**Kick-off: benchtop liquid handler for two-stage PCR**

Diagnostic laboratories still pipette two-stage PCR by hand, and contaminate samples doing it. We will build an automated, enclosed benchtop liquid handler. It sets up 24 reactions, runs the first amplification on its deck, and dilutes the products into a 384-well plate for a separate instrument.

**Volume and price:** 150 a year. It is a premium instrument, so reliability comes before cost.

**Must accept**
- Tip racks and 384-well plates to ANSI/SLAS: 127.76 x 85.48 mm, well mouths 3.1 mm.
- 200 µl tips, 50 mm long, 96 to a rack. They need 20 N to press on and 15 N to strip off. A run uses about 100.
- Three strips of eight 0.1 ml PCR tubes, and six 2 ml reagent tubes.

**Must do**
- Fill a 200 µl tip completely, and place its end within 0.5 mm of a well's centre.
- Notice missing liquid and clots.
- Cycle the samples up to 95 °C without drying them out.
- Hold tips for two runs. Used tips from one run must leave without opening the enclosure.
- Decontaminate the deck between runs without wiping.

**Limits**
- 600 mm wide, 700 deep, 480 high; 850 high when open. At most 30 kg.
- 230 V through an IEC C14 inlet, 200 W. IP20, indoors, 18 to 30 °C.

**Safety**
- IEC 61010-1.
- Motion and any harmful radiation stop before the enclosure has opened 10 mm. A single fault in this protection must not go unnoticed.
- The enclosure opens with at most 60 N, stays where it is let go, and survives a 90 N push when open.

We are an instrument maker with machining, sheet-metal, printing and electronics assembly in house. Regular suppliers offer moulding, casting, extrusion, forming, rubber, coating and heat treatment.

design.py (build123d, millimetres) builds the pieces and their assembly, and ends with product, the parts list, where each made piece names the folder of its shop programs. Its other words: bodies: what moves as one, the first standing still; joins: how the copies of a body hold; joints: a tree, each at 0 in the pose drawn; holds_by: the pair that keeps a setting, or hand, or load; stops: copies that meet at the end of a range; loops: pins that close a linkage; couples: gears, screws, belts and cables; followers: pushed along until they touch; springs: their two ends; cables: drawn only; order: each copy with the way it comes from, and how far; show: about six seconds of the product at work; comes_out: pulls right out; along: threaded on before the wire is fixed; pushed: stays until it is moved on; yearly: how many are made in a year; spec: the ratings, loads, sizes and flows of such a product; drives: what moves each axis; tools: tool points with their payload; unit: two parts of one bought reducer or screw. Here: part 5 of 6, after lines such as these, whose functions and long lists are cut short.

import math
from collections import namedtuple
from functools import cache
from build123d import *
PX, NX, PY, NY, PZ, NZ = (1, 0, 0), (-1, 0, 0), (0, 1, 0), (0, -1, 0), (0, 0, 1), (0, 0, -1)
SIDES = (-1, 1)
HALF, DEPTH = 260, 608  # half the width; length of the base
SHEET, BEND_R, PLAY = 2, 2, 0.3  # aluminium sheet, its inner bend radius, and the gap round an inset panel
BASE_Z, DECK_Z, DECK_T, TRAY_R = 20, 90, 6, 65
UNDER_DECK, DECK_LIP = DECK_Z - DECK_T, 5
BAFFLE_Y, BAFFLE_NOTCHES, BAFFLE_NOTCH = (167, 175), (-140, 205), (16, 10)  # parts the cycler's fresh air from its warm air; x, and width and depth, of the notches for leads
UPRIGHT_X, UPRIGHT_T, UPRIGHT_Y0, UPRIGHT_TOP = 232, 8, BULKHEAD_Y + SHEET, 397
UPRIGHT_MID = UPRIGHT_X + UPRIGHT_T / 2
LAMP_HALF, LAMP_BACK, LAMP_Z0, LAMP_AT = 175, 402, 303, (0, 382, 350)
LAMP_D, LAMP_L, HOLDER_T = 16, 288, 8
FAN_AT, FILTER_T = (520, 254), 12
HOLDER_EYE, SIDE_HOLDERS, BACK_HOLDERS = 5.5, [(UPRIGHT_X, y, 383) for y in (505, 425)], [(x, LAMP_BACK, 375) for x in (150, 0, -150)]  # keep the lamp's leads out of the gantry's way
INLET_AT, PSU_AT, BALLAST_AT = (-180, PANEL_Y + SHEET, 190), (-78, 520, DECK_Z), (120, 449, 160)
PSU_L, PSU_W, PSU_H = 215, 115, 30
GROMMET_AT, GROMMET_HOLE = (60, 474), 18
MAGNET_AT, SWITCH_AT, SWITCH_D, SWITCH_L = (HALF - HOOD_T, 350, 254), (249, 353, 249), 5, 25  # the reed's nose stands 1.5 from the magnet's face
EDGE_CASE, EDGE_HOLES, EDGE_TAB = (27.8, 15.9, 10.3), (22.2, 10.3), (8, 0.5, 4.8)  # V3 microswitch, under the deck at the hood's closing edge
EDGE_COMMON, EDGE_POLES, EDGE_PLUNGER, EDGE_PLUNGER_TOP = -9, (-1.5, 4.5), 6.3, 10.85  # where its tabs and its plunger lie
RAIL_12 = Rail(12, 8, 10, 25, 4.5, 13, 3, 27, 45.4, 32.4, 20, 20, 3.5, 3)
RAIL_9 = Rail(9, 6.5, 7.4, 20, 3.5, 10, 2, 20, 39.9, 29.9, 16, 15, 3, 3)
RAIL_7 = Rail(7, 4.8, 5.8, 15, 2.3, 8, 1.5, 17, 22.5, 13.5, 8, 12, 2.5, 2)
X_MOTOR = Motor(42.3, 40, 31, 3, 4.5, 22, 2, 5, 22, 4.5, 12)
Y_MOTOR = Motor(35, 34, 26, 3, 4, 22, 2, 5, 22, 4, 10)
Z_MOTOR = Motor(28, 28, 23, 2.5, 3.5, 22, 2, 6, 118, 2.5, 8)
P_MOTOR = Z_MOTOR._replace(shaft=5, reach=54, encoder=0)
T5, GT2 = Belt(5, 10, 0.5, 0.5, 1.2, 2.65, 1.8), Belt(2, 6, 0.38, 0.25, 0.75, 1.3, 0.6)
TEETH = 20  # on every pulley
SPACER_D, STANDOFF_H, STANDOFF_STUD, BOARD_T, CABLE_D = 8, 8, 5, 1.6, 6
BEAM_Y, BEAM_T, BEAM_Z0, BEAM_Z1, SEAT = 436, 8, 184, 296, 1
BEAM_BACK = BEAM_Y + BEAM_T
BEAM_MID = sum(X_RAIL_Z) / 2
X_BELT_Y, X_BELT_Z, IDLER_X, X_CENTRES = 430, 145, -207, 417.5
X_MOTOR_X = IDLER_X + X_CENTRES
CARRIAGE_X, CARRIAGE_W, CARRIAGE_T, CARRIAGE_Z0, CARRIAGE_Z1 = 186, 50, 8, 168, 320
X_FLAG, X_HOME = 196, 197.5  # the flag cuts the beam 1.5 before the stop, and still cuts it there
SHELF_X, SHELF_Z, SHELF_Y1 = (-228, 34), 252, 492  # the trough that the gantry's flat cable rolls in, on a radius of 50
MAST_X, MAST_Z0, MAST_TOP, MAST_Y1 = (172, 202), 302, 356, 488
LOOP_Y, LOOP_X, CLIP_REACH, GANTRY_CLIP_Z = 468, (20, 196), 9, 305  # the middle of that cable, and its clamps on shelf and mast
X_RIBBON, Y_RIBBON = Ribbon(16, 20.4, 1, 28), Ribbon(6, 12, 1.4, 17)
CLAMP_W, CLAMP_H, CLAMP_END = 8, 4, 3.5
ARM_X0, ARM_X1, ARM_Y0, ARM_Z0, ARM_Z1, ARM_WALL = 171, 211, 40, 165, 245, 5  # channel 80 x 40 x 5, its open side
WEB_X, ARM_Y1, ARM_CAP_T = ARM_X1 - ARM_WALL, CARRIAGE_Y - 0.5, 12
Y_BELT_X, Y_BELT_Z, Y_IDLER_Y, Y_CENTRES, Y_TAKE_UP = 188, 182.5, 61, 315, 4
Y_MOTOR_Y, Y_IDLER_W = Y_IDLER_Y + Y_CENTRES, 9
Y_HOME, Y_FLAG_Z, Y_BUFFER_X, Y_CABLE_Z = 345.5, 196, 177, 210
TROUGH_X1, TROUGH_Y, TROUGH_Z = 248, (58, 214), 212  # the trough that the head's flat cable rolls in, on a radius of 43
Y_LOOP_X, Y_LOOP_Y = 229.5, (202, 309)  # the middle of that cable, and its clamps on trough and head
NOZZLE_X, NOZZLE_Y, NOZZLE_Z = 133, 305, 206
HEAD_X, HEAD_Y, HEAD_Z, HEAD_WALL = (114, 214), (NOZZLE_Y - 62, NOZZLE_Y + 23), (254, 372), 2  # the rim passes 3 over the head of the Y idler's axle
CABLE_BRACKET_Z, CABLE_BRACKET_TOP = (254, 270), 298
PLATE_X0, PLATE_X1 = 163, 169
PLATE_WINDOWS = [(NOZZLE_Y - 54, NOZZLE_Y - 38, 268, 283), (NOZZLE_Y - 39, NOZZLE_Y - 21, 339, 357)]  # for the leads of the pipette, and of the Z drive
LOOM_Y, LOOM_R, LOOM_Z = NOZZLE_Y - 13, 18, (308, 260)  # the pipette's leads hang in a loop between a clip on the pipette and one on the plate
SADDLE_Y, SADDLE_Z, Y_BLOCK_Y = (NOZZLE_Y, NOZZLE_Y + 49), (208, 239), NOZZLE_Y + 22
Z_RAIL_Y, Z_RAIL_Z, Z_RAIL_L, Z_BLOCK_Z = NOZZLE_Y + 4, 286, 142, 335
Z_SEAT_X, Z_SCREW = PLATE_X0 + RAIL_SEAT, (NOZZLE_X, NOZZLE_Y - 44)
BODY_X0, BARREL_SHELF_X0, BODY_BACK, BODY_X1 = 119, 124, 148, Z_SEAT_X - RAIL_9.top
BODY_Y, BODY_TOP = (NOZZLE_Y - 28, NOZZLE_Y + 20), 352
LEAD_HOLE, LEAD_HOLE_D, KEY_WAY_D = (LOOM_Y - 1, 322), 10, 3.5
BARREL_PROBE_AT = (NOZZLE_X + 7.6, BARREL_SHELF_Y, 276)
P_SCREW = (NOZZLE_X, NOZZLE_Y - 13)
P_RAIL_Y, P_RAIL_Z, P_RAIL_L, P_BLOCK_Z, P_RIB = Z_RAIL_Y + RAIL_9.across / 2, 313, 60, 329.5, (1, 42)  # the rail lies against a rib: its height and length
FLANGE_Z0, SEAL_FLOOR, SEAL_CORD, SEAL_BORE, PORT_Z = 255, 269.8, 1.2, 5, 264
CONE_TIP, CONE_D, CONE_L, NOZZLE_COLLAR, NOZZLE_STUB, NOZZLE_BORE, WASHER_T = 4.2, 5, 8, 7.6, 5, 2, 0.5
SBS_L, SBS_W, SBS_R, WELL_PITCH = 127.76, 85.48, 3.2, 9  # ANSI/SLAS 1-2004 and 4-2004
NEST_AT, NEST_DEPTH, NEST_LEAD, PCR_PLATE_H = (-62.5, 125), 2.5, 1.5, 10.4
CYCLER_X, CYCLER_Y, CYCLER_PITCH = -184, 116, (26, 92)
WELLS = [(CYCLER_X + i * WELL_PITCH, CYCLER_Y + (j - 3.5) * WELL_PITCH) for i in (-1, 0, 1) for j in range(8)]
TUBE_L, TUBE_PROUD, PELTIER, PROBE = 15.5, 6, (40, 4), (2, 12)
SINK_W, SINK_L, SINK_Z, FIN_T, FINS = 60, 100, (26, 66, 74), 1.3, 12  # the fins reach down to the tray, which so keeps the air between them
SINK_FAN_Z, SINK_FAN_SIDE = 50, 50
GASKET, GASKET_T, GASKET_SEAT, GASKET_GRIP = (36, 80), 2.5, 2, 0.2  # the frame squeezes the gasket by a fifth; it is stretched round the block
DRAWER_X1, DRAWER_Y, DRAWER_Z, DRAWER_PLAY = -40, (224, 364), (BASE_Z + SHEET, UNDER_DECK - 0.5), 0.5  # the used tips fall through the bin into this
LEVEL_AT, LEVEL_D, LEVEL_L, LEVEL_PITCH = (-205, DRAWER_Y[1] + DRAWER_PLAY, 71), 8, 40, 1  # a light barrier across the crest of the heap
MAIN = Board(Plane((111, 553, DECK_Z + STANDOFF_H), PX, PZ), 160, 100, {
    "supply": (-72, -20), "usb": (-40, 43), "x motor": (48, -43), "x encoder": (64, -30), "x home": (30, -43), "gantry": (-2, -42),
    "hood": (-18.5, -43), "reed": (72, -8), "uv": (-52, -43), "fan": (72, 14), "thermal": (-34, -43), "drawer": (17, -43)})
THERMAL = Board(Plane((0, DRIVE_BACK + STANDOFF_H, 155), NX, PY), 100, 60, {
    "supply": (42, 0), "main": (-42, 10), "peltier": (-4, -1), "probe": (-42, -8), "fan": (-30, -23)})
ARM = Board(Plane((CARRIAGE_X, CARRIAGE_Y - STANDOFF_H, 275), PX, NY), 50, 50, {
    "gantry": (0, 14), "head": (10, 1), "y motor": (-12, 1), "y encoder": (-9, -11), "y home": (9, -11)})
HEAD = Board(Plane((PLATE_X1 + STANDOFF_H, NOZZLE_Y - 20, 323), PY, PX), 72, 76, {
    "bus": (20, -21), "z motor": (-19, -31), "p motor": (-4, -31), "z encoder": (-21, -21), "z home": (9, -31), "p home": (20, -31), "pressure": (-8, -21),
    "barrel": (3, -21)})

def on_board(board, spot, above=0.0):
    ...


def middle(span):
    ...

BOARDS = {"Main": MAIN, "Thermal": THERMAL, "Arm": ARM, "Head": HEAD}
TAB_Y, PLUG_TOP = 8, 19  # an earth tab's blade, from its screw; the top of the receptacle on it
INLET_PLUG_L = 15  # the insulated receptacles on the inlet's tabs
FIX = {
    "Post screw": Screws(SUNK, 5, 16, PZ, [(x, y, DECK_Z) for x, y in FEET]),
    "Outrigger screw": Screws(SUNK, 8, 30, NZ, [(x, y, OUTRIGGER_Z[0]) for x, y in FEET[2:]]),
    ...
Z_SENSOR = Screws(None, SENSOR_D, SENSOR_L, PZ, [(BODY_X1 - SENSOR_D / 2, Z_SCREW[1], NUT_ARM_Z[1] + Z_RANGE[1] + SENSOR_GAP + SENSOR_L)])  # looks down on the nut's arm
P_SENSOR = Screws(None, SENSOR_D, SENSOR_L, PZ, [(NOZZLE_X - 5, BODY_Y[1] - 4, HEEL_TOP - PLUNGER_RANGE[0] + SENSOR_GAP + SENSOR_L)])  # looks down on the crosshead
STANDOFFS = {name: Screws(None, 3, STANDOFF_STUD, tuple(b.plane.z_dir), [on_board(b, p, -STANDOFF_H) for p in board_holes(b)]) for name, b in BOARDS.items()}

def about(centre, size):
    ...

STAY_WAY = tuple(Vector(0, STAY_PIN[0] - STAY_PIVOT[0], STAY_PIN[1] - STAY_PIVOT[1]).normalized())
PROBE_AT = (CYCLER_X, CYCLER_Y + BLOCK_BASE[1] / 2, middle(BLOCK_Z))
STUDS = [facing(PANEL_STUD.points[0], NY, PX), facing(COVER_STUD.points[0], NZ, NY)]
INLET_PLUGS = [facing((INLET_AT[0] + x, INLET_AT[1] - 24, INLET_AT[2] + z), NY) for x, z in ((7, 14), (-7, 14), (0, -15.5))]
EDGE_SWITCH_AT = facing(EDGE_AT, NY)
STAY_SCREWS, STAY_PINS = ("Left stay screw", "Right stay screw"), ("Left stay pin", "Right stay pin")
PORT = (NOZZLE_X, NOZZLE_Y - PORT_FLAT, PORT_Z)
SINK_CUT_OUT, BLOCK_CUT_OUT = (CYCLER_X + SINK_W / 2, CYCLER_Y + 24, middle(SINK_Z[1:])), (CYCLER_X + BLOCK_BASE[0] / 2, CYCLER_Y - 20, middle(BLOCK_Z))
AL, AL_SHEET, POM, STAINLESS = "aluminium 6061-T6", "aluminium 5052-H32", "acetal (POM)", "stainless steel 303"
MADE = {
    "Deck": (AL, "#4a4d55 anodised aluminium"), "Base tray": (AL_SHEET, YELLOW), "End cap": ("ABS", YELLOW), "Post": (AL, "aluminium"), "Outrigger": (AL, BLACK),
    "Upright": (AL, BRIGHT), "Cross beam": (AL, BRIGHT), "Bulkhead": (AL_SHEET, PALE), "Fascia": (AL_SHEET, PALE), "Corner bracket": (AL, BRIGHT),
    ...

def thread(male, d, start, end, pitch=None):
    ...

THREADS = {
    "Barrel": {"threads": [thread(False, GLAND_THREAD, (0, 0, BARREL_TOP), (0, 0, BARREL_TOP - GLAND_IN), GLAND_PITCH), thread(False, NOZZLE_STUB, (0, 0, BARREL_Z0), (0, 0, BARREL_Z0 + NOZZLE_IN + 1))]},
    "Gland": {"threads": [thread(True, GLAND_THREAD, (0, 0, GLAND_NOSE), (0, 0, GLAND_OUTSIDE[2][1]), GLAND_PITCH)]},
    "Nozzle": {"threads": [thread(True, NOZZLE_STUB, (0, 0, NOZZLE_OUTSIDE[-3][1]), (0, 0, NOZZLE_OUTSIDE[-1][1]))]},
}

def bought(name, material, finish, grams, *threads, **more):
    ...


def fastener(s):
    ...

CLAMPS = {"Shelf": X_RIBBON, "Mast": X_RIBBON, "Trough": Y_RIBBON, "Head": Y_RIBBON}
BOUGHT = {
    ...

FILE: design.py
    "Level sensor": bought("polarised retro-reflective light barrier M8 x 1, 40 long, 24 V NPN, on when lit", STAINLESS, "stainless steel", 9, thread(True, LEVEL_D, (0, 0, 0), (0, 0, LEVEL_L), LEVEL_PITCH)),
    "Level sensor nut": {"bought": "ISO4035 M8x1"}, "Reflector": bought("self-adhesive prismatic reflector film 14 x 14", "acrylic", "white plastic", 0.1),
    **{f"{name} cut-out": bought(f"bimetal thermal cut-out {limit} C, 10 A, normally closed", "steel", "zinc steel", 2) for name, limit in (("Sink", 85), ("Block", 115))},
    **{name: fastener(s) for name, s in FIX.items()},
}
COUNT = {
    **dict.fromkeys(["End cap", "Upright", "Cross beam", "Corner bracket", "Fascia nut", "Lamp housing nut", "Lamp holder", "Inlet nut", "X rail", "X block", "X stop",
                     "Idler outer ring", "Idler inner ring", "Arm clip", "Y buffer", "Rack locator", "Peltier module", "Earth stud", "Stud terminal", "Earth nut", "Hood switch nut", "Side holder",
                     "Earth terminal", "Earth tab", "Earth plug", "Outrigger", "Corner plate", "Hood socket", "Striker nut", "Stay", "Stay pivot bush", "Stay pin bush", "Stay washer", "Stay spacer",
                     *[f"{name} clamp nut" for name in CLAMPS]], 2),
    **dict.fromkeys(["Hood washer", "Hood bush"], len(FIX["Hood screw"].points)),
    **dict.fromkeys(["Tip box", "Racked tips", "Tube strip", "Back holder", "Inlet plug"], 3),
    **dict.fromkeys(["Post", "Foot", "Foot stud", "Cover post", "Lower stack washer", "Disc stack", "Upper stack washer", "Fixed leaf", "Moving leaf", "Fan nut", *[f"{name} standoff" for name in BOARDS]], 4),
    **{name: len(s.points) for name, s in FIX.items()},
}


def copies(*names):
    """Every copy of these pieces; a name with its number, or a group's, stands for itself."""
    return [c for name in names for c in ([f"{name}-{k + 1}" for k in range(COUNT.get(name, 1))] if name in MADE or name in BOUGHT else [name])]


def put(way, travel, *names):
    return {"put": copies(*names), "from": list(way), "travel": travel}


def drive_in(*names):
    return [put(FIX[name].way, FIX[name].length + 2, name) for name in names]


def rail_screws(axis, r, block_at, along):
    """The screws of a rail; the block is slid aside for those that it covers."""
    name = f"{axis} rail screw"
    s = FIX[name]
    covered = [c for c, p in zip(copies(name), s.points) if abs(p[along.index(1)] - block_at) < r.block_l / 2 + 4]
    aside = dict.fromkeys(copies(f"{axis} block"), [-(r.block_l + 12) * v for v in along])
    return [put(s.way, s.length + 2, *[c for c in copies(name) if c not in covered]), {**put(s.way, s.length + 2, *covered), "aside": aside}]


def group(name, first, *steps):
    return {"group": name, "steps": [{"put": copies(*first)}, *steps]}


def mount_board(name):
    way = STANDOFFS[name].way
    return [put(way, 10, f"{name} standoff"), put(way, 12, f"{name} board"), *drive_in(f"{name} board screw")]


def fit_clamp(name):
    way = FIX[f"{name} clamp screw"].way
    return [put(way, 10, f"{name} clamp"), *drive_in(f"{name} clamp screw"), put([-v for v in way], 10, f"{name} clamp nut")]


def hood_corner(k, s):
    """A corner bracket with its stay; k counts the copies, s is the side."""
    out = (s, 0, 0)
    return group(f"corner {k}", [f"Corner bracket-{k}"], put(out, 10, f"Stay-{k}"), put(out, 10, f"Stay pivot bush-{k}"), *drive_in(STAY_SCREWS[k - 1]))


def stay_pin(k, s):
    out = (s, 0, 0)
    return [put(PY, 25, f"Stay spacer-{k}"), put(out, 10, f"Stay pin bush-{k}"), put(out, 10, f"Stay washer-{k}"), *drive_in(STAY_PINS[k - 1])]


def pairs(first, second, how):
    a, b = copies(first), copies(second)
    return [[one, b[k * len(b) // len(a)], how] for k, one in enumerate(a)]


# Each belt is looped over its wheels while the idler is still loose, and tensioned once the axle is in.
ORDER = [
    group("idler", ["X idler"], put(PY, 8, "Idler outer ring-1", "Idler inner ring-1"), put(NY, 12, "Bearing spacer"), put(NY, 10, "Idler outer ring-2", "Idler inner ring-2")),
    group("x drive", ["Drive plate"], put(PY, 30, "X gearbox", "X output shaft", "X motor", "X rotor", "X encoder"), *drive_in("X motor screw"), put(NY, 25, "X pulley"), *drive_in("X pulley screw"),
          put(PY, 10, "Tensioner"), *drive_in("Tensioner screw"), put(NY, 15, "X idler spacer"), put(NY, 20, "@idler"), {"put": copies("X belt"), "in_place": "wound"}, *drive_in("X idler axle"),
          put(PY, 20, "Ballast"), *drive_in("Ballast screw"), *mount_board("Thermal")),
    group("x carriage", ["X carriage"], *drive_in("X flag", "Root dowel"), put(PY, 10, "Cable mast"), *drive_in("Mast screw"),
          *fit_clamp("Mast"), put(PX, 10, "Gantry clip"), *drive_in("Gantry clip screw")),
    group("rear frame", ["X beam"], put(NY, 20, "X rail", "X block"), *rail_screws("X", RAIL_12, CARRIAGE_X, PX), put(NY, 10, "X stop"), put(NY, 15, "X home sensor"), *drive_in("X home screw"),
          put(PY, 10, "Cable shelf"), *drive_in("Shelf screw"), *fit_clamp("Shelf"),
          put(NZ, 40, "@x drive"), *drive_in("Drive plate screw"), put(NY, 80, "@x carriage"), *drive_in("X block screw"),
          put(NY, 25, "X anvil"), put(NZ, 5, "X jaw"), *drive_in("X jaw screw"), put(NY, 25, "Arm root"), *drive_in("Root screw"), put(NY, 10, "Y buffer-2"), *mount_board("Arm"),
          put(NX, 20, "Upright-1"), put(PX, 20, "Upright-2"), put(PZ, 30, "Cross beam"), *drive_in("Left beam dowel", "Right beam dowel", "Left frame screw", "Right frame screw"),
          put(NX, 30, "Case fan", "Case fan rotor"), put(PX, 20, "Air filter"), *drive_in("Fan screw"), put(NX, 10, "Fan nut"),
          put(NX, 5, "Side holder"), put(PZ, 10, "Cover post"), *drive_in("Cover post screw")),
    group("lamp", ["Lamp housing"], put(NZ, 5, "Lamp housing nut"), put(NY, 45, "UV tube", "Lamp holder"), *drive_in("Lamp holder screw"), put(PY, 5, "Back holder")),
    group("bulkhead", ["Bulkhead"], put(PY, 5, "Fascia nut"), put(PY, 15, "Hood switch"), put(NY, 12, "Hood switch nut-1"), put(PY, 16, "Hood switch nut-2")),
    group("arm", ["Arm"], put(NZ, 30, "Y motor", "Y rotor", "Y encoder"), *drive_in("Y motor screw"), put(PZ, 20, "Y pulley"), *drive_in("Y pulley screw"),
          put(NX, 40, "Y rail", "Y block"), *rail_screws("Y", RAIL_12, Y_BLOCK_Y, PY), put(NX, 40, "Y home sensor"), *drive_in("Y home screw"),
          put(NX, 40, "Y tensioner"), put(NX, 30, "Y idler", "Y idler hub"), {"put": copies("Y belt"), "in_place": "wound"}, put(NY, 30, "Upper idler spacer"), put(PZ, 5, "Y idler washer"), *drive_in("Y idler axle"),
          put(NY, 15, "Arm cap"), *drive_in("Upper arm cap screw", "Lower arm cap screw", "Y pull screw", "Y lock screw"), put(PY, 10, "Y buffer-1"), put(PX, 10, "Arm clip"), *drive_in("Arm clip screw"),
          put(PX, 10, "Cable trough"), *drive_in("Trough screw"), *fit_clamp("Trough")),
    group("y jaw", ["Y jaw"], *drive_in("Y flag")),
    group("y carriage", ["Y carriage"], *drive_in("Head dowel")),
    group("crosshead", ["Crosshead"], put(NZ, 12, "Plunger nut")),
    group("z drive", ["Z bracket"], put(PZ, 10, "Z home sensor"), put(PZ, 20, "Z sensor nut"), put(PZ, 125, "Z motor", "Z lead screw", "Z encoder"), *drive_in("Z motor screw")),
    group("pipette body", ["Pipette body"], put(PX, 10, "Pipette grommet"), put(PX, 10, "Pipette clip"), *drive_in("Pipette clip screw"), put(NY, 15, "Barrel probe")),
    group("head", ["Head plate"], put(NX, 15, "Z rail", "Z block"), *rail_screws("Z", RAIL_9, Z_BLOCK_Z, PZ), *drive_in("Z stop screw"), put(NX, 10, "Plate clip"), *drive_in("Plate clip screw"),
          put(NX, 20, "@pipette body"), *drive_in("Body screw"), put(PZ, 160, "@z drive"), *drive_in("Z bracket dowel", "Z bracket screw"), put(NZ, 115, "Z nut"), *drive_in("Z nut screw"),
          put(NX, 35, "Plunger rail", "Plunger block"), *rail_screws("Plunger", RAIL_7, P_BLOCK_Z, PZ),
          put(NZ, 30, "Barrel"), put(PZ, 15, "Piston seal"), put(PZ, 15, "Seal follower"), put(PZ, 12, "Seal spring"), put(PZ, 12, "Gland"),
          put(NY, 8, "Port washer"), put(NY, 12, "Pressure transducer"), put(NZ, 110, "Piston"), put(NZ, 5, "Nozzle washer"), put(NZ, 10, "Nozzle"),
          put(NZ, 52, "Ejector sleeve"), put(PZ, 85, "Ejector spring"), put(PZ, 110, "Ejector rod"), put(NZ, 6, "Ejector nut"),
          {**put(NX, 25, "@crosshead"), "aside": {"Piston-1": [0, 0, -12]}}, *drive_in("Crosshead screw", "Piston screw"), put(PZ, 70, "Plunger motor", "Plunger lead screw"),
          {"put": copies("Plunger motor screw")[3:], "path": [[0, 0, -24], [0, -P_MOTOR.pitch, 0], [-35, 0, 0]]}, {"put": copies("Plunger motor screw")[:3], "path": [[0, 0, -24], [-35, 0, 0]]},
          put(PZ, 15, "Plunger home sensor"), put(PZ, 12, "Plunger sensor nut"), put(PX, 10, "Cable bracket"), *drive_in("Cable bracket screw"), *mount_board("Head"), *fit_clamp("Head")),
    group("cycler", ["Heat sink"], put(PY, 20, "Sink fan", "Sink fan rotor"), *drive_in("Sink fan screw"), put(PX, 10, "Sink cut-out"), put(PZ, 10, "Module frame"),
          put(PZ, 12, "Peltier module"), put(PZ, 10, "Cycler block"), put(PY, 15, "Block probe"), put(PX, 10, "Block cut-out"), put(PZ, 25, "Block collar")),
    group("edge switch", ["Switch block"], put(NY, 10, "Edge switch", "Edge switch lever"), *drive_in("Edge switch screw")),
    group("drawer guide", ["Drawer guide"], put(NX, 5, "Guide magnet"), put(PY, 15, "Level sensor"), put(PY, 35, "Level sensor nut")),
    group("drawer", ["Waste drawer"], put(NX, 10, "Drawer front"), put(PX, 5, "Drawer magnet"), put(PY, 5, "Reflector")),
    group("rear panel", ["Rear panel"], put(PY, 12, "Earth stud-1"), put(NY, 10, "Stud terminal-1"), put(NY, 10, "Earth nut-1"),
          put(PY, 40, "Mains inlet"), *drive_in("Inlet screw"), put(NY, 10, "Inlet nut"), put(NY, 20, "Inlet plug")),
    group("rear cover", ["Rear cover"], put(PZ, 12, "Earth stud-2"), put(NZ, 10, "Stud terminal-2"), put(NZ, 10, "Earth nut-2")),
    group("hinge bar", ["Hinge bar"], put(PZ, 15, "Fixed leaf", "Moving leaf"), *drive_in("Moving leaf screw")),
    hood_corner(1, -1), hood_corner(2, 1),
    group("hood", ["Hood shell"], put(NY, 10, "Hood front"), put(NX, 10, "Hood magnet"), put(NX, 10, "Hood tongue"),
          put(NZ, 10, "Striker nut-1"), put(PZ, 10, "Striker nut-2"), *drive_in("Striker"), put(PY, 25, "@corner 1"), put(PY, 25, "@corner 2"),
          put(NZ, 25, "@hinge bar"), *drive_in("Hood bracket screw"), put(PZ, 6, "Hood bush"), put(PZ, 5, "Hood washer"), *drive_in("Hood screw"), put(PX, 12, "Hood socket-1"), put(NX, 12, "Hood socket-2")),
    {"put": copies("Deck")}, put(NZ, 20, "Post"), *drive_in("Post screw"), put(NZ, 20, "End cap"), *drive_in("Cap screw"),
    put(NZ, 15, "@drawer guide"), *drive_in("Drawer guide screw"), put(NZ, 10, "@edge switch"), *drive_in("Switch block screw"),
    put(PZ, 10, "Deck grommet"), put(PZ, 40, "Power supply"), *drive_in("Supply screw"), put(PZ, 25, "Terminal cover"), put(PZ, 10, "Earth terminal", "Earth tab"), *drive_in("Earth screw"), *mount_board("Main"),
    put(PZ, 60, "@rear frame"), *drive_in("Upright dowel", "Upright screw"), put(NY, 50, "@lamp"), *drive_in("Lamp housing screw"),
    put(NY, 20, "@bulkhead"), *drive_in("Bulkhead screw"), put(NY, 10, "Fascia"), *drive_in("Fascia screw", "Fascia side screw"), put(NY, 10, "Corner plate"), *drive_in("Corner screw"),
    put(NY, 100, "@arm"), *drive_in("Arm dowel", "Arm screw"), {"put": ["@y jaw"], "path": [[1.5, 0, 0], [0, 0, 10], [-40, 0, 0]]}, put(NX, 30, "@y carriage"), *drive_in("Y jaw screw"),
    put(NX, 60, "@head"), *drive_in("Head screw"), put(PZ, 125, "Head cover"), *drive_in("Head cover screw"),
    put(NZ, 10, "Baffle"), put(NZ, 80, "@cycler"), put(PZ, 15, "Lower stack washer"), put(PZ, 15, "Disc stack"), put(PZ, 15, "Upper stack washer"), *drive_in("Cycler screw"),
    put(PZ, 15, "Block gasket"), put(PZ, 20, "Cycler frame"), *drive_in("Cycler frame screw"),
    put(PZ, 20, "Bin plinth"), put(PZ, 20, "Splash guard"), *drive_in("Guard screw"), put(PZ, 15, "Rack locator"), *drive_in("Locator screw"),
    put(PZ, 20, "Side strip", "Left side strip"), *drive_in("Strip screw"), put(NZ, 75, "Base tray"), put(NZ, 30, "Outrigger"), *drive_in("Outrigger screw"), put(NZ, 25, "Foot", "Foot stud"), put(NX, DRAWER_X1 + HALF + 5, "@drawer"),
    put(PZ, 55, "Waste bin"), put(PZ, 15, "Tip box", "Racked tips"), put(PZ, 15, "PCR plate"), put(PZ, 20, "Tube strip"), put(NZ, 9, "Tip"),
    {"put": ["@hood"], "path": [[round(-170 * v, 1) for v in STAY_WAY], [0, 0, 260]]}, *drive_in("Fixed leaf screw"), *stay_pin(1, -1), *stay_pin(2, 1),
    put(PZ, 330, "@rear cover"), *drive_in("Cover screw"), put(PZ, 10, "Earth plug"), put(PY, 50, "@rear panel"), *drive_in("Panel screw"),
]


# Rails: 230 V from the fused, switched inlet to the supply; 24 V 8.8 A from the supply to the main board (4 A fuse) and the thermal board (6.3 A fuse); 5 V 1 A from a converter on each of the main, thermal and head boards.
#   24 V "motor", for all four motors and the lamp, lies behind two switches in series: relay K1, whose coil the edge switch feeds, and a MOSFET, whose gate the hood switch (a reed) feeds.
#   The edge switch opens before the hood's front has risen 5 mm. The MOSFET comes on 14 ms after K1 has closed, and charges the drivers' capacitors in 7 ms; it is off 2 ms after the reed opens.
#   The controller reads the reed and the rail before and behind the MOSFET. It starts no run if the first rail stays up with the reed open (edge switch or K1 stuck),
#   if the reed stays closed with that rail down (reed stuck), or if the second rail rises within those 14 ms (MOSFET shorted).
# Main board: X motor (DRV8825, 1.5 A, eighth steps, 26 kHz at most), X encoder, X home sensor, edge switch, hood switch, the drawer's light barrier (24 V), lamp ballast (0.4 A), case fan (0.2 A), USB, and the link to the thermal board, each by its own lead.
#   While the barrier is dark (drawer full, or out) no tip is dropped: the run waits, and the drawer is emptied under the shut hood.
# The two cables that roll are flat, of fine-stranded cores for continuous flexing, and bend on 50 and 30 times their thickness; beyond their clamps they lie rolled up in a sleeve of 6 mm.
# Gantry cable (16 cores) to the arm board: Y motor (A4988 on the main board, 1 A, eighth steps, 12 kHz), Y encoder, Y home sensor, and the head's motor rail, unswitched 24 V and serial line.
# Head cable (6 cores) to the head board, whose logic and sensors stay on when the hood is open: Z motor and plunger motor (an A4988 each, 0.7 A, quarter steps, 20 kHz), Z encoder, both home sensors, pressure transducer and barrel probe.
#   Each driver has its own enable: the plunger's screw locks itself, so its motor is off between strokes and does not warm the barrel.
# Thermal board: a bridge drives the two modules in series (5 A) through the cut-outs on sink and block; the block probe is read there against a 0.1 % resistor by a 22-bit converter; sink fan (0.1 A).
# No axis has a brake; there is no stop button but the hood.
# Earth: inlet, supply, rear cover and rear panel each have a lead to a screw of their own in the deck; those of cover and panel are plugged, and are reached through the open rear.
def cable(d, finish, *stations):
    """Each station is a body, a point and, if it matters, the heading there; else the cable heads from the station before toward the next."""
    spots = [Vector(s[1]) for s in stations]
    heading = [Vector(s[2]) if len(s) > 2 else (spots[k + 1] - spots[k]).normalized() + (spots[k] - spots[k - 1]).normalized() for k, s in enumerate(stations)]
    return {"d": d, "finish": finish, "through": [[s[0], [round(v, 1) for v in p], [round(v, 2) for v in h.normalized()]] for s, p, h in zip(stations, spots, heading)]}


def run(body, *points):
    return [(body, p) for p in points]


def socket(body, board, name, rise=18, leaving=False):
    """The last stations of a cable that drops into a socket, or the first of one that leaves it."""
    way = board.plane.z_dir * (1 if leaving else -1)
    stations = [(body, on_board(board, board.plugs[name], height), tuple(way)) for height in (rise, BOARD_T)]
    return stations[::-1] if leaving else stations


def terminal(k):
    """The supply's terminals, from the rear: L, N, earth, three minus, three plus."""
    return [("frame", (PSU_AT[0] + 9 - PSU_L / 2, PSU_AT[1] + (4 - k) * 9.5, DECK_Z + z), PZ) for z in (14, 32)]


def reverse(stations):
    return [(*s[:2], *[tuple(-Vector(way)) for way in s[2:]]) for s in stations[::-1]]


def beside(stations, step):
    return [(s[0], tuple(Vector(s[1]) + Vector(step)), *s[2:]) for s in stations]


def twin(step, *stations):
    """A red and a black lead, side by side."""
    return [cable(1.3, colour, *beside(stations, Vector(step) * s)) for colour, s in ((RED, 1), (DARK, -1))]


def through_grommet(dx, dy):
    x, y = GROMMET_AT[0] + dx, GROMMET_AT[1] + dy
    return [("frame", (x, y, DECK_Z + 18), NZ), ("frame", (x, y, UNDER_DECK - 4), NZ), ("frame", (x - 8, y - 16, UNDER_DECK - 18))]


def below_board(y, z, name, rise):
    """From behind the head board, round its lower edge, to one of its sockets."""
    end = on_board(HEAD, HEAD.plugs[name], rise)
    return [("head", (end[0], (y + end[1]) / 2, z), PX), ("head", (end[0] + (end[2] - z) / 2, (y + 5 * end[1]) / 6, (z + end[2]) / 2), PZ), *socket("head", HEAD, name, rise)]


def loom(dx, out, name, rise):
    """One of the pipette's four leads, so far aside and outward of their middle: down through its clip, and up through the plate's clip and window.
    Between the clips 110 mm hang free, in a loop that rolls on the radius LOOM_R through the whole of Z."""
    x0, x1, y0, y1 = BODY_X1 + 4 + dx, PLATE_X0 - 4 + dx, LOOM_Y + out, LOOM_Y - 2 * LOOM_R - out
    sill = middle(PLATE_WINDOWS[0][2:]) - dx
    return [*[("pipette", (x0, y0, LOOM_Z[0] + z), NZ) for z in (6, -20)], *[("head", (x1, y1, LOOM_Z[1] + z), PZ) for z in (-20, 5)],
            ("head", (PLATE_X1, y1 + 3, sill), PX), *below_board(y1 + 3, sill, name, rise)]


F, BEHIND_BOARD = "frame", PLATE_X1 + 2.5
DARK, GREY, RED, EARTH = "black rubber", "grey plastic", "red plastic", "#7fae2e plastic"
INLET_TABS = [(F, tuple((place * Pos(0, 0, INLET_PLUG_L)).position), NY) for place in INLET_PLUGS]
DECK_LUGS = [(F, (x, y + 16, DECK_Z + 2), NY) for x, y, _ in FIX["Earth screw"].points[:2]] + [(F, (x, y + TAB_Y, DECK_Z + PLUG_TOP), NZ) for x, y, _ in FIX["Earth screw"].points[2:]]
STUD_LUGS = [(F, tuple((place * Pos(0, 16, SHEET + 2)).position), way) for place, way in zip(STUDS, (PZ, NX))]

LEAD_X, LEAD_Z = CYCLER_X + PELTIER[0] / 2, SINK_Z[2] + GASKET_T + 0.8
LEADS = [CYCLER_Y + s * (PELTIER[0] / 2 + 0.2) + t * 15 for s in SIDES for t in SIDES]
SINK_TABS, BLOCK_TABS = [[(F, (x + out, y + s * 10, z), NY) for s in SIDES] for (x, y, z), out in ((SINK_CUT_OUT, 1.8), (BLOCK_CUT_OUT, 4))]
NOTCH, EDGE_NOTCH = [[(F, (x, y, UNDER_DECK - BAFFLE_NOTCH[1] / 2), NY) for y in BAFFLE_Y[::-1]] for x in BAFFLE_NOTCHES]
EDGE_TABS = [tuple((EDGE_SWITCH_AT * Pos(x, y, EDGE_CASE[2] / 2)).position) for x, y in ((EDGE_COMMON, -EDGE_CASE[1] / 2 - EDGE_TAB[0]), (EDGE_CASE[0] / 2 + EDGE_TAB[0], EDGE_POLES[0]))]
X_LOOP = [(body, (x + s * d, LOOP_Y, z), (s, 0, 0)) for body, x, z, s in ((F, LOOP_X[0], SHELF_Z + X_RIBBON.thick / 2, -1), ("arm", LOOP_X[1], MAST_TOP - SHEET - X_RIBBON.thick / 2, 1)) for d in about(0, CLAMP_W)]
Y_LOOP = [(body, (Y_LOOP_X, y + s * d, z + Y_RIBBON.thick / 2), (0, s, 0)) for body, y, z, s in (("head", Y_LOOP_Y[1], CABLE_BRACKET_TOP, -1), ("arm", Y_LOOP_Y[0], TROUGH_Z, 1)) for d in about(0, CLAMP_W)]
X_SLEEVES, Y_SLEEVE = [(F, (SHELF_X[1] + 8, LOOP_Y, SHELF_Z), NX), ("arm", (MAST_X[1] + 5, LOOP_Y, MAST_TOP - 4), (1, -0.5, -0.3))], ("arm", (Y_LOOP_X, TROUGH_Y[1] + 8, TROUGH_Z), PY)
PAST_DRAWER = run(F, (0, 240, 68), (-30, 198, 70))
GANTRY_CLIP = [("arm", (x + 2, y - CLIP_REACH, z + s * 6), NZ) for x, y, z in FIX["Gantry clip screw"].points for s in (1, -1)]
SIDE_EYES = [(F, (x - HOLDER_EYE, y, z), NY) for x, y, z in SIDE_HOLDERS]
BACK_EYES = [(F, (x, y + HOLDER_EYE, z), NX) for x, y, z in BACK_HOLDERS]
ARM_CLIPS = [("arm", (ARM_X1 + CABLE_D / 2 + 1, y, Y_CABLE_Z), PY) for _, y, _ in FIX["Arm clip screw"].points]
CABLES = [
    cable(2.5, "brown plastic", INLET_TABS[0], (F, (-173, 545, 185)), *reverse(terminal(0))),
    cable(2.5, "blue plastic", INLET_TABS[1], (F, (-185, 539, 180)), *reverse(terminal(1))),
    cable(2.5, EARTH, *terminal(2), *run(F, (-188, 534, 134), (-200, 516, 122), (-208, 496, 102)), DECK_LUGS[0]),
    cable(2.5, EARTH, INLET_TABS[2], *run(F, (-200, 541, 150), (-210, 524, 105)), DECK_LUGS[1]),
    cable(2.5, EARTH, STUD_LUGS[1], *run(F, (-208, 556, 390), (-222, 545, 300), (-214, 563, 150)), DECK_LUGS[2]),
    cable(2.5, EARTH, STUD_LUGS[0], (F, (-212, 600, 215), PZ), (F, (-214, 589, 226), NY), (F, (-216, 578, 215), NZ), DECK_LUGS[3]),
    *[cable(2.5, colour, *terminal(k), *run(F, (-160, 524 - s * 6, 136), (21, 533 - s * 3, 136)), *beside(socket(F, MAIN, "supply"), (0, -s * 2.5, 0))) for k, colour, s in ((3, DARK, -1), (6, RED, 1))],
    *[cable(2.5, colour, *terminal(k), *run(F, (-160, 500 - s * 6, 142), (-62, 492, 153 + s * 2.5)), *beside(socket(F, THERMAL, "supply"), (0, 0, s * 2.5))) for k, colour, s in ((5, DARK, -1), (8, RED, 1))],
    cable(4, GREY, *socket(F, MAIN, "thermal", leaving=True), *run(F, (70, 506, 145), (54, 494, 163)), *socket(F, THERMAL, "main")),
    cable(4, DARK, *socket(F, MAIN, "x motor", leaving=True), (F, (168, 517, 139)), (F, (X_MOTOR_X - X_MOTOR.side / 2, 522, X_BELT_Z), PX)),
    cable(3, GREY, *socket(F, MAIN, "x encoder", leaving=True), (F, (177, 530, 136)), (F, (X_MOTOR_X - X_MOTOR.side / 2 + 1, 535, X_BELT_Z), PX)),
    cable(2.5, GREY, *socket(F, MAIN, "x home", leaving=True), *run(F, (154, 496, 200), (192, 464, 236)), (F, (X_HOME, BEAM_BACK + 2, BEAM_MID), NY), (F, (X_HOME, BEAM_Y, BEAM_MID), NY)),
    *twin((0, 0.8, 0.6), *socket(F, MAIN, "reed", leaving=True), (F, (200, 552, 136)), (F, (UPRIGHT_MID, 550, 142), PX), *run(F, (244, 525, 146), (243, 420, 165), (243.5, 386, 225), (245.5, 385, 244)),
          (F, (SWITCH_AT[0], SWITCH_AT[1] + SWITCH_L, SWITCH_AT[2]), NY)),
    *[cable(1.3, colour, *beside([*socket(F, MAIN, "hood", leaving=True), (F, (76, 494, 132)), *through_grommet(0, 4.5)[:2], *run(F, (80, 455, 66), (195, 260, 72)), *EDGE_NOTCH], (s, 0, 0)),
            *way) for colour, s, way in ((RED, -1, [*run(F, (205, 85, 48)), (F, (EDGE_TABS[0][0], 64, 43), NY), (F, EDGE_TABS[0], PZ)]),
                                         (DARK, 1, [*run(F, (240, 90, 68)), (F, (248, 65, EDGE_TABS[1][2]), NY), (F, EDGE_TABS[1], NX)]))],
    cable(2.5, DARK, *socket(F, MAIN, "drawer", leaving=True), *run(F, (112, 498, 134), (78, 478, 134)), *through_grommet(0, -4.5)[:2], *run(F, (40, 458, 66), (-180, 432, 68)),
          (F, (LEVEL_AT[0], LEVEL_AT[1] + LEVEL_L, LEVEL_AT[2]), NY)),
    *twin((0, 1, 0), *socket(F, MAIN, "fan", leaving=True), (F, (200, 556, 160)), (F, (UPRIGHT_X - 12, FAN_AT[0], FAN_AT[1] - 60), PZ)),
    cable(3, DARK, *socket(F, MAIN, "uv", leaving=True), (F, (62, 485, 148)), (F, (BALLAST_AT[0] - 35, BALLAST_AT[1] + 12, BALLAST_AT[2]), PX)),
    *[cable(3, "white plastic", (F, (BALLAST_AT[0] + s * 8, BALLAST_AT[1] + 12, BALLAST_AT[2] + 14), PZ), *run(F, (BALLAST_AT[0] + 10 + s * 8, 496, 230), (180 + s * 4, 524, 335), (216, 526, 376 - s * 2)),
            *beside(SIDE_EYES, (0, 0, -s * 1.6)), *way, (F, (s * (LAMP_L / 2 + HOLDER_T), LAMP_AT[1], LAMP_AT[2]), (-s, 0, 0)))
      for s, way in ((1, run(F, (218, 400, 374), (196, 386, 358), (172, 382, 351))), (-1, [(F, (212, 409, 380)), *BACK_EYES, *run(F, (-182, 402, 372), (-187, 388, 360), (-172, 382, 351))]))],
    cable(CABLE_D, GREY, *socket(F, MAIN, "gantry", leaving=True), *run(F, (100, 490, 205), (78, 468, 244)), X_SLEEVES[0]),
    cable(X_RIBBON.thick, GREY, X_SLEEVES[0], *X_LOOP, X_SLEEVES[1]),
    cable(CABLE_D, GREY, X_SLEEVES[1], *run("arm", (219, 446, 344), (219, 422, 329)), *GANTRY_CLIP, ("arm", (216, 393, 281), NY), ("arm", (201, 372, 286), NX), *socket("arm", ARM, "gantry")),
    cable(Y_RIBBON.thick, GREY, *socket("head", HEAD, "bus", 10, leaving=True), ("head", (198, 308, 286), NZ), ("head", (HEAD_X[1] - HEAD_WALL / 2, 307, 263), PX),
          ("head", (Y_LOOP_X, 320, 272), (0.2, 1, 1)), ("head", (Y_LOOP_X, 327, 288), PZ), *Y_LOOP, Y_SLEEVE),
    cable(CABLE_D, GREY, Y_SLEEVE, *beside(ARM_CLIPS[:1], (0, -10, 0)), *ARM_CLIPS, *run("arm", (215, 354, 218), (215, 372, 252)), ("arm", (206, 378, 274), (-1, 0.4, 0.5)), *socket("arm", ARM, "head", 12)),
    cable(4, DARK, ("arm", (Y_BELT_X + Y_MOTOR.side / 2, Y_MOTOR_Y, 140), PX), *run("arm", (221, 380, 160), (221, 384, 240), (200, 376, 258), (178, 377, 270)), *socket("arm", ARM, "y motor")),
    cable(3, GREY, ("arm", (Y_BELT_X + Y_MOTOR.side / 2 - 1, Y_MOTOR_Y, 126), PX), *run("arm", (222, 385, 150), (221, 389, 238), (202, 382, 252), (183, 380, 259)), *socket("arm", ARM, "y encoder")),
    cable(2.5, GREY, ("arm", (WEB_X, Y_HOME, Y_FLAG_Z), PX), ("arm", (216, Y_HOME + 9, Y_FLAG_Z), PY), *run("arm", (216, 380, 210), (216, 384, 248), (203, 381, 262)), *socket("arm", ARM, "y home")),
    *[cable(d, colour, *start, ("head", (PLATE_X0 + 1, y, z), PX), *[("head", (BEHIND_BOARD, y, at), NZ) for at in (z - 9, 288)], *below_board(y, 276, name, rise)) for d, colour, start, y, z, name, rise in (
        (3, DARK, [("head", (Z_SCREW[0] + Z_MOTOR.side / 2, Z_SCREW[1] + 8, 349), PX)], 271, 347, "z motor", 12),
        (2, GREY, [("head", (Z_SCREW[0] + 11, Z_SCREW[1] + 7, 361), (1, 0.6, 0))], 275, 352, "z encoder", 16),
        (2, GREY, [("head", Z_SENSOR.points[0], PZ), ("head", (154, 268, 354), (0.5, 1, 0))], 279, 348, "z home", 12))],
    cable(3, DARK, ("pipette", (P_SCREW[0] + P_MOTOR.side / 2, P_SCREW[1], BODY_TOP + 8), PX), ("pipette", (BODY_X1 + 4, LOOM_Y + 1.5, BODY_TOP - 3), NZ), *loom(0, 1.5, "p motor", 12)),
    cable(2, GREY, ("pipette", P_SENSOR.points[0], PZ), ("pipette", (135, NOZZLE_Y + 13, 367), (1, -0.4, 0)), *run("pipette", (150, 307, 366), (157, 291, 364)), ("pipette", (BODY_X1 + 7, LOOM_Y - 2, BODY_TOP - 3), NZ), *loom(1.3, -1.1, "p home", 12)),
    cable(2, GREY, ("pipette", (NOZZLE_X, PORT[1] - WASHER_T - 12, PORT_Z), NY), ("pipette", (139, 279, 274), PZ), ("pipette", (143.5, 289, 314), PZ),
          ("pipette", (middle((BODY_BACK, BODY_X1)), LEAD_HOLE[0] - 1, LEAD_HOLE[1] + 1), PX), *loom(-1.3, -1.1, "pressure", 16)),
    cable(1.2, GREY, ("pipette", BARREL_PROBE_AT, NY), ("pipette", (144, 291, 284), PZ), ("pipette", (145, 292.5, 314), PZ),
          ("pipette", (middle((BODY_BACK, BODY_X1)), LEAD_HOLE[0] + 1.3, LEAD_HOLE[1] + 2), PX), *loom(-2.2, 0.7, "barrel", 16)),
    cable(2, RED, *beside(socket(F, THERMAL, "peltier", leaving=True), (-2.5, 0, 0)), (F, (36, 488, 142)), *through_grommet(-3, 2), *beside(PAST_DRAWER, (0, 0, -3)), (F, (-124, 196, 74)), *beside(NOTCH, (-3, 0, -1)), SINK_TABS[1]),
    cable(1.6, RED, SINK_TABS[0], *run(F, (-149, 121, 76), (-154, 113, 81)), BLOCK_TABS[1]),
    cable(1.6, RED, BLOCK_TABS[0], (F, (LEAD_X, LEADS[0], LEAD_Z), NX)),
    cable(1.6, RED, (F, (LEAD_X, LEADS[1], LEAD_Z), PX), (F, (LEAD_X + 9, CYCLER_Y, LEAD_Z + 1), PY), (F, (LEAD_X, LEADS[2], LEAD_Z), NX)),
    cable(2, DARK, *beside(socket(F, THERMAL, "peltier", leaving=True), (2.5, 0, 0)), (F, (38, 486, 145)), *through_grommet(-3, -2), *PAST_DRAWER, (F, (-120, 192, 77)), *beside(NOTCH, (3, 0, 0)),
          (F, (LEAD_X + 12, LEADS[3], LEAD_Z + 0.2), NX), (F, (LEAD_X, LEADS[3], LEAD_Z + 0.2), NX)),
    cable(2, GREY, *socket(F, THERMAL, "probe", leaving=True), (F, (56, 482, 138)), *through_grommet(3, 2), *beside(PAST_DRAWER, (0, 2, 3)), *run(F, (-150, 203, 79), (-180, 194, 81)),
          *[(F, (CYCLER_X, y, UNDER_DECK - 2.5), NY) for y in (182, BAFFLE_Y[0])], (F, PROBE_AT, NY)),
    *twin((0.7, 0, 0.7), *socket(F, THERMAL, "fan", leaving=True), (F, (48, 487, 128)), *through_grommet(3, -2), *beside(PAST_DRAWER, (0, 0, -8)), (F, (-130, 188, 54)), (F, (CYCLER_X + 25, CYCLER_Y + SINK_L / 2 + 12.5, SINK_FAN_Z), NX)),
]
X_TURN, Y_TURN = 360 / (TEETH * T5.pitch), 360 / (TEETH * GT2.pitch)  # degrees a millimetre
STAYS = (("left stay", -1), ("right stay", 1))
SAMPLE, TARGET = WELLS[12], (NEST_AT[0] + WELL_PITCH / 4, NEST_AT[1] + WELL_PITCH / 4)


def over(spot):
    return {"x": round(spot[0] - NOZZLE_X, 2), "y": round(spot[1] - NOZZLE_Y, 2)}


product = {
    "name": "RIDAXplore benchtop liquid handler",
    "yearly": 150,
    "pieces": {**{name: {"folder": name.lower().replace(" ", "_"), "material": material, "finish": finish, **THREADS.get(name, {})} for name, (material, finish) in MADE.items()}, **BOUGHT},
    "bodies": {
        "frame": copies("Deck"),
        "arm": copies("X block", "X carriage", "X block screw", "X flag", "X anvil", "X jaw", "X jaw screw", "Cable mast", "Mast screw", "Mast clamp", "Mast clamp screw", "Mast clamp nut",
                      "Cable trough", "Trough screw", "Trough clamp", "Trough clamp screw", "Trough clamp nut",
                      "Gantry clip", "Gantry clip screw", "Arm dowel", "Y tensioner", "Y pull screw", "Y lock screw",
                      "Arm root", "Root screw", "Root dowel", "Arm", "Arm screw", "Arm cap", "Upper arm cap screw", "Lower arm cap screw", "Arm clip", "Arm clip screw", "Y rail", "Y rail screw",
                      "Y buffer", "Y motor", "Y encoder", "Y motor screw", "Y belt", "Y idler hub", "Y idler axle", "Y idler washer", "Upper idler spacer", "Y home sensor", "Y home screw",
                      "Arm board", "Arm standoff", "Arm board screw"),
        "head": copies("Y block", "Y carriage", "Y jaw", "Y jaw screw", "Y flag", "Head plate", "Head screw", "Z rail", "Z rail screw", "Z stop screw", "Z bracket", "Z bracket screw",
                       "Z motor", "Z encoder", "Z motor screw", "Z home sensor", "Z sensor nut", "Head board", "Head standoff", "Head board screw", "Head cover", "Head cover screw",
                       "Cable bracket", "Cable bracket screw", "Head clamp", "Head clamp screw", "Head clamp nut", "Head dowel", "Z bracket dowel", "Plate clip", "Plate clip screw"),
        "pipette": copies("Z block", "Pipette body", "Body screw", "Z nut", "Z nut screw", "Plunger motor", "Plunger motor screw", "Plunger home sensor", "Plunger sensor nut",
                          "Barrel", "Gland", "Piston seal", "Seal follower", "Seal spring", "Port washer", "Pressure transducer", "Nozzle", "Nozzle washer", "Ejector spring",
                          "Plunger rail", "Plunger rail screw", "Pipette clip", "Pipette clip screw", "Pipette grommet", "Barrel probe"),
        "plunger": copies("Crosshead", "Plunger block", "Crosshead screw", "Plunger nut", "Piston", "Piston screw"),
        "ejector": copies("Ejector sleeve", "Ejector rod", "Ejector nut"),
        "tip": copies("Tip"),
        "x rotor": copies("X rotor"), "x pulley": copies("X output shaft", "X pulley", "X pulley screw"), "x idler": copies("X idler", "Idler outer ring"),
        "y rotor": copies("Y rotor", "Y pulley", "Y pulley screw"), "y idler": copies("Y idler"),
        "z screw": copies("Z lead screw"), "plunger screw": copies("Plunger lead screw"),
        "hood": copies("Hood shell", "Hood front", "Hood tongue", "Corner bracket", "Hinge bar", "Hood bracket screw", "Hood screw", "Hood washer", "Moving leaf", "Moving leaf screw", "Hood magnet",
                       "Hood bush", "Hood socket", "Stay pivot bush", *STAY_SCREWS, "Striker", "Striker nut"),
        "left stay": copies("Stay-1"), "right stay": copies("Stay-2"),
        "edge lever": copies("Edge switch lever"), "drawer": copies("Waste drawer", "Drawer front", "Drawer magnet", "Reflector"),
    },
    # Screws of gantry, pulleys and pipette go in with medium threadlocker, and both faces of each module are laid in thermal paste; neither is listed
    "joins": [
        ["Hood front-1", "Hood shell-1", "glue"], ["Hood shell-1", "Hood magnet-1", "glue"], ["Block probe-1", "Cycler block-1", "glue"],
        ["Hood tongue-1", "Hood shell-1", "glue"], *pairs("Hood socket", "Hood shell", "glue"), ["Barrel probe-1", "Pipette body-1", "glue"],
        ["Drawer front-1", "Waste drawer-1", "weld"], ["Drawer magnet-1", "Waste drawer-1", "glue"], ["Guide magnet-1", "Drawer guide-1", "glue"],
        ["Reflector-1", "Waste drawer-1", "glue"], *pairs("Earth plug", "Earth tab", "clamp"),
        *pairs("Inlet plug", "Mains inlet", "clamp"), ["Terminal cover-1", "Power supply-1", "glue"],
        ["Sink cut-out-1", "Heat sink-1", "glue"], ["Block cut-out-1", "Cycler block-1", "glue"], ["Module frame-1", "Heat sink-1", "glue"], ["Baffle-1", "Deck-1", "glue"],
        *pairs("Side holder", "Upright-2", "glue"), *pairs("Back holder", "Lamp housing", "glue"),
        ["Earth stud-1", "Rear panel-1", "press"], ["Earth stud-2", "Rear cover-1", "press"],  # self-clinching: the sheet flows into the head's groove
        *pairs("Fascia nut", "Bulkhead", "press"), *pairs("Lamp housing nut", "Lamp housing", "press"), *pairs("Idler outer ring", "X idler", "press"),
        *pairs("Upright dowel", "Upright", "press"), *pairs("Left beam dowel", "X beam", "press"), *pairs("Right beam dowel", "X beam", "press"),
        *pairs("Root dowel", "X carriage", "press"), *pairs("X flag", "X carriage", "glue"), *pairs("Y flag", "Y jaw", "glue"),
        *pairs("Arm dowel", "Arm root", "press"), *pairs("Head dowel", "Y carriage", "press"), *pairs("Z bracket dowel", "Z bracket", "press"),
        *pairs("Tip box", "Deck", "rests"), *pairs("PCR plate", "Deck", "rests"), *pairs("Tube strip", "Cycler block", "rests"), *pairs("Waste bin", "Deck", "rests"),
    ],
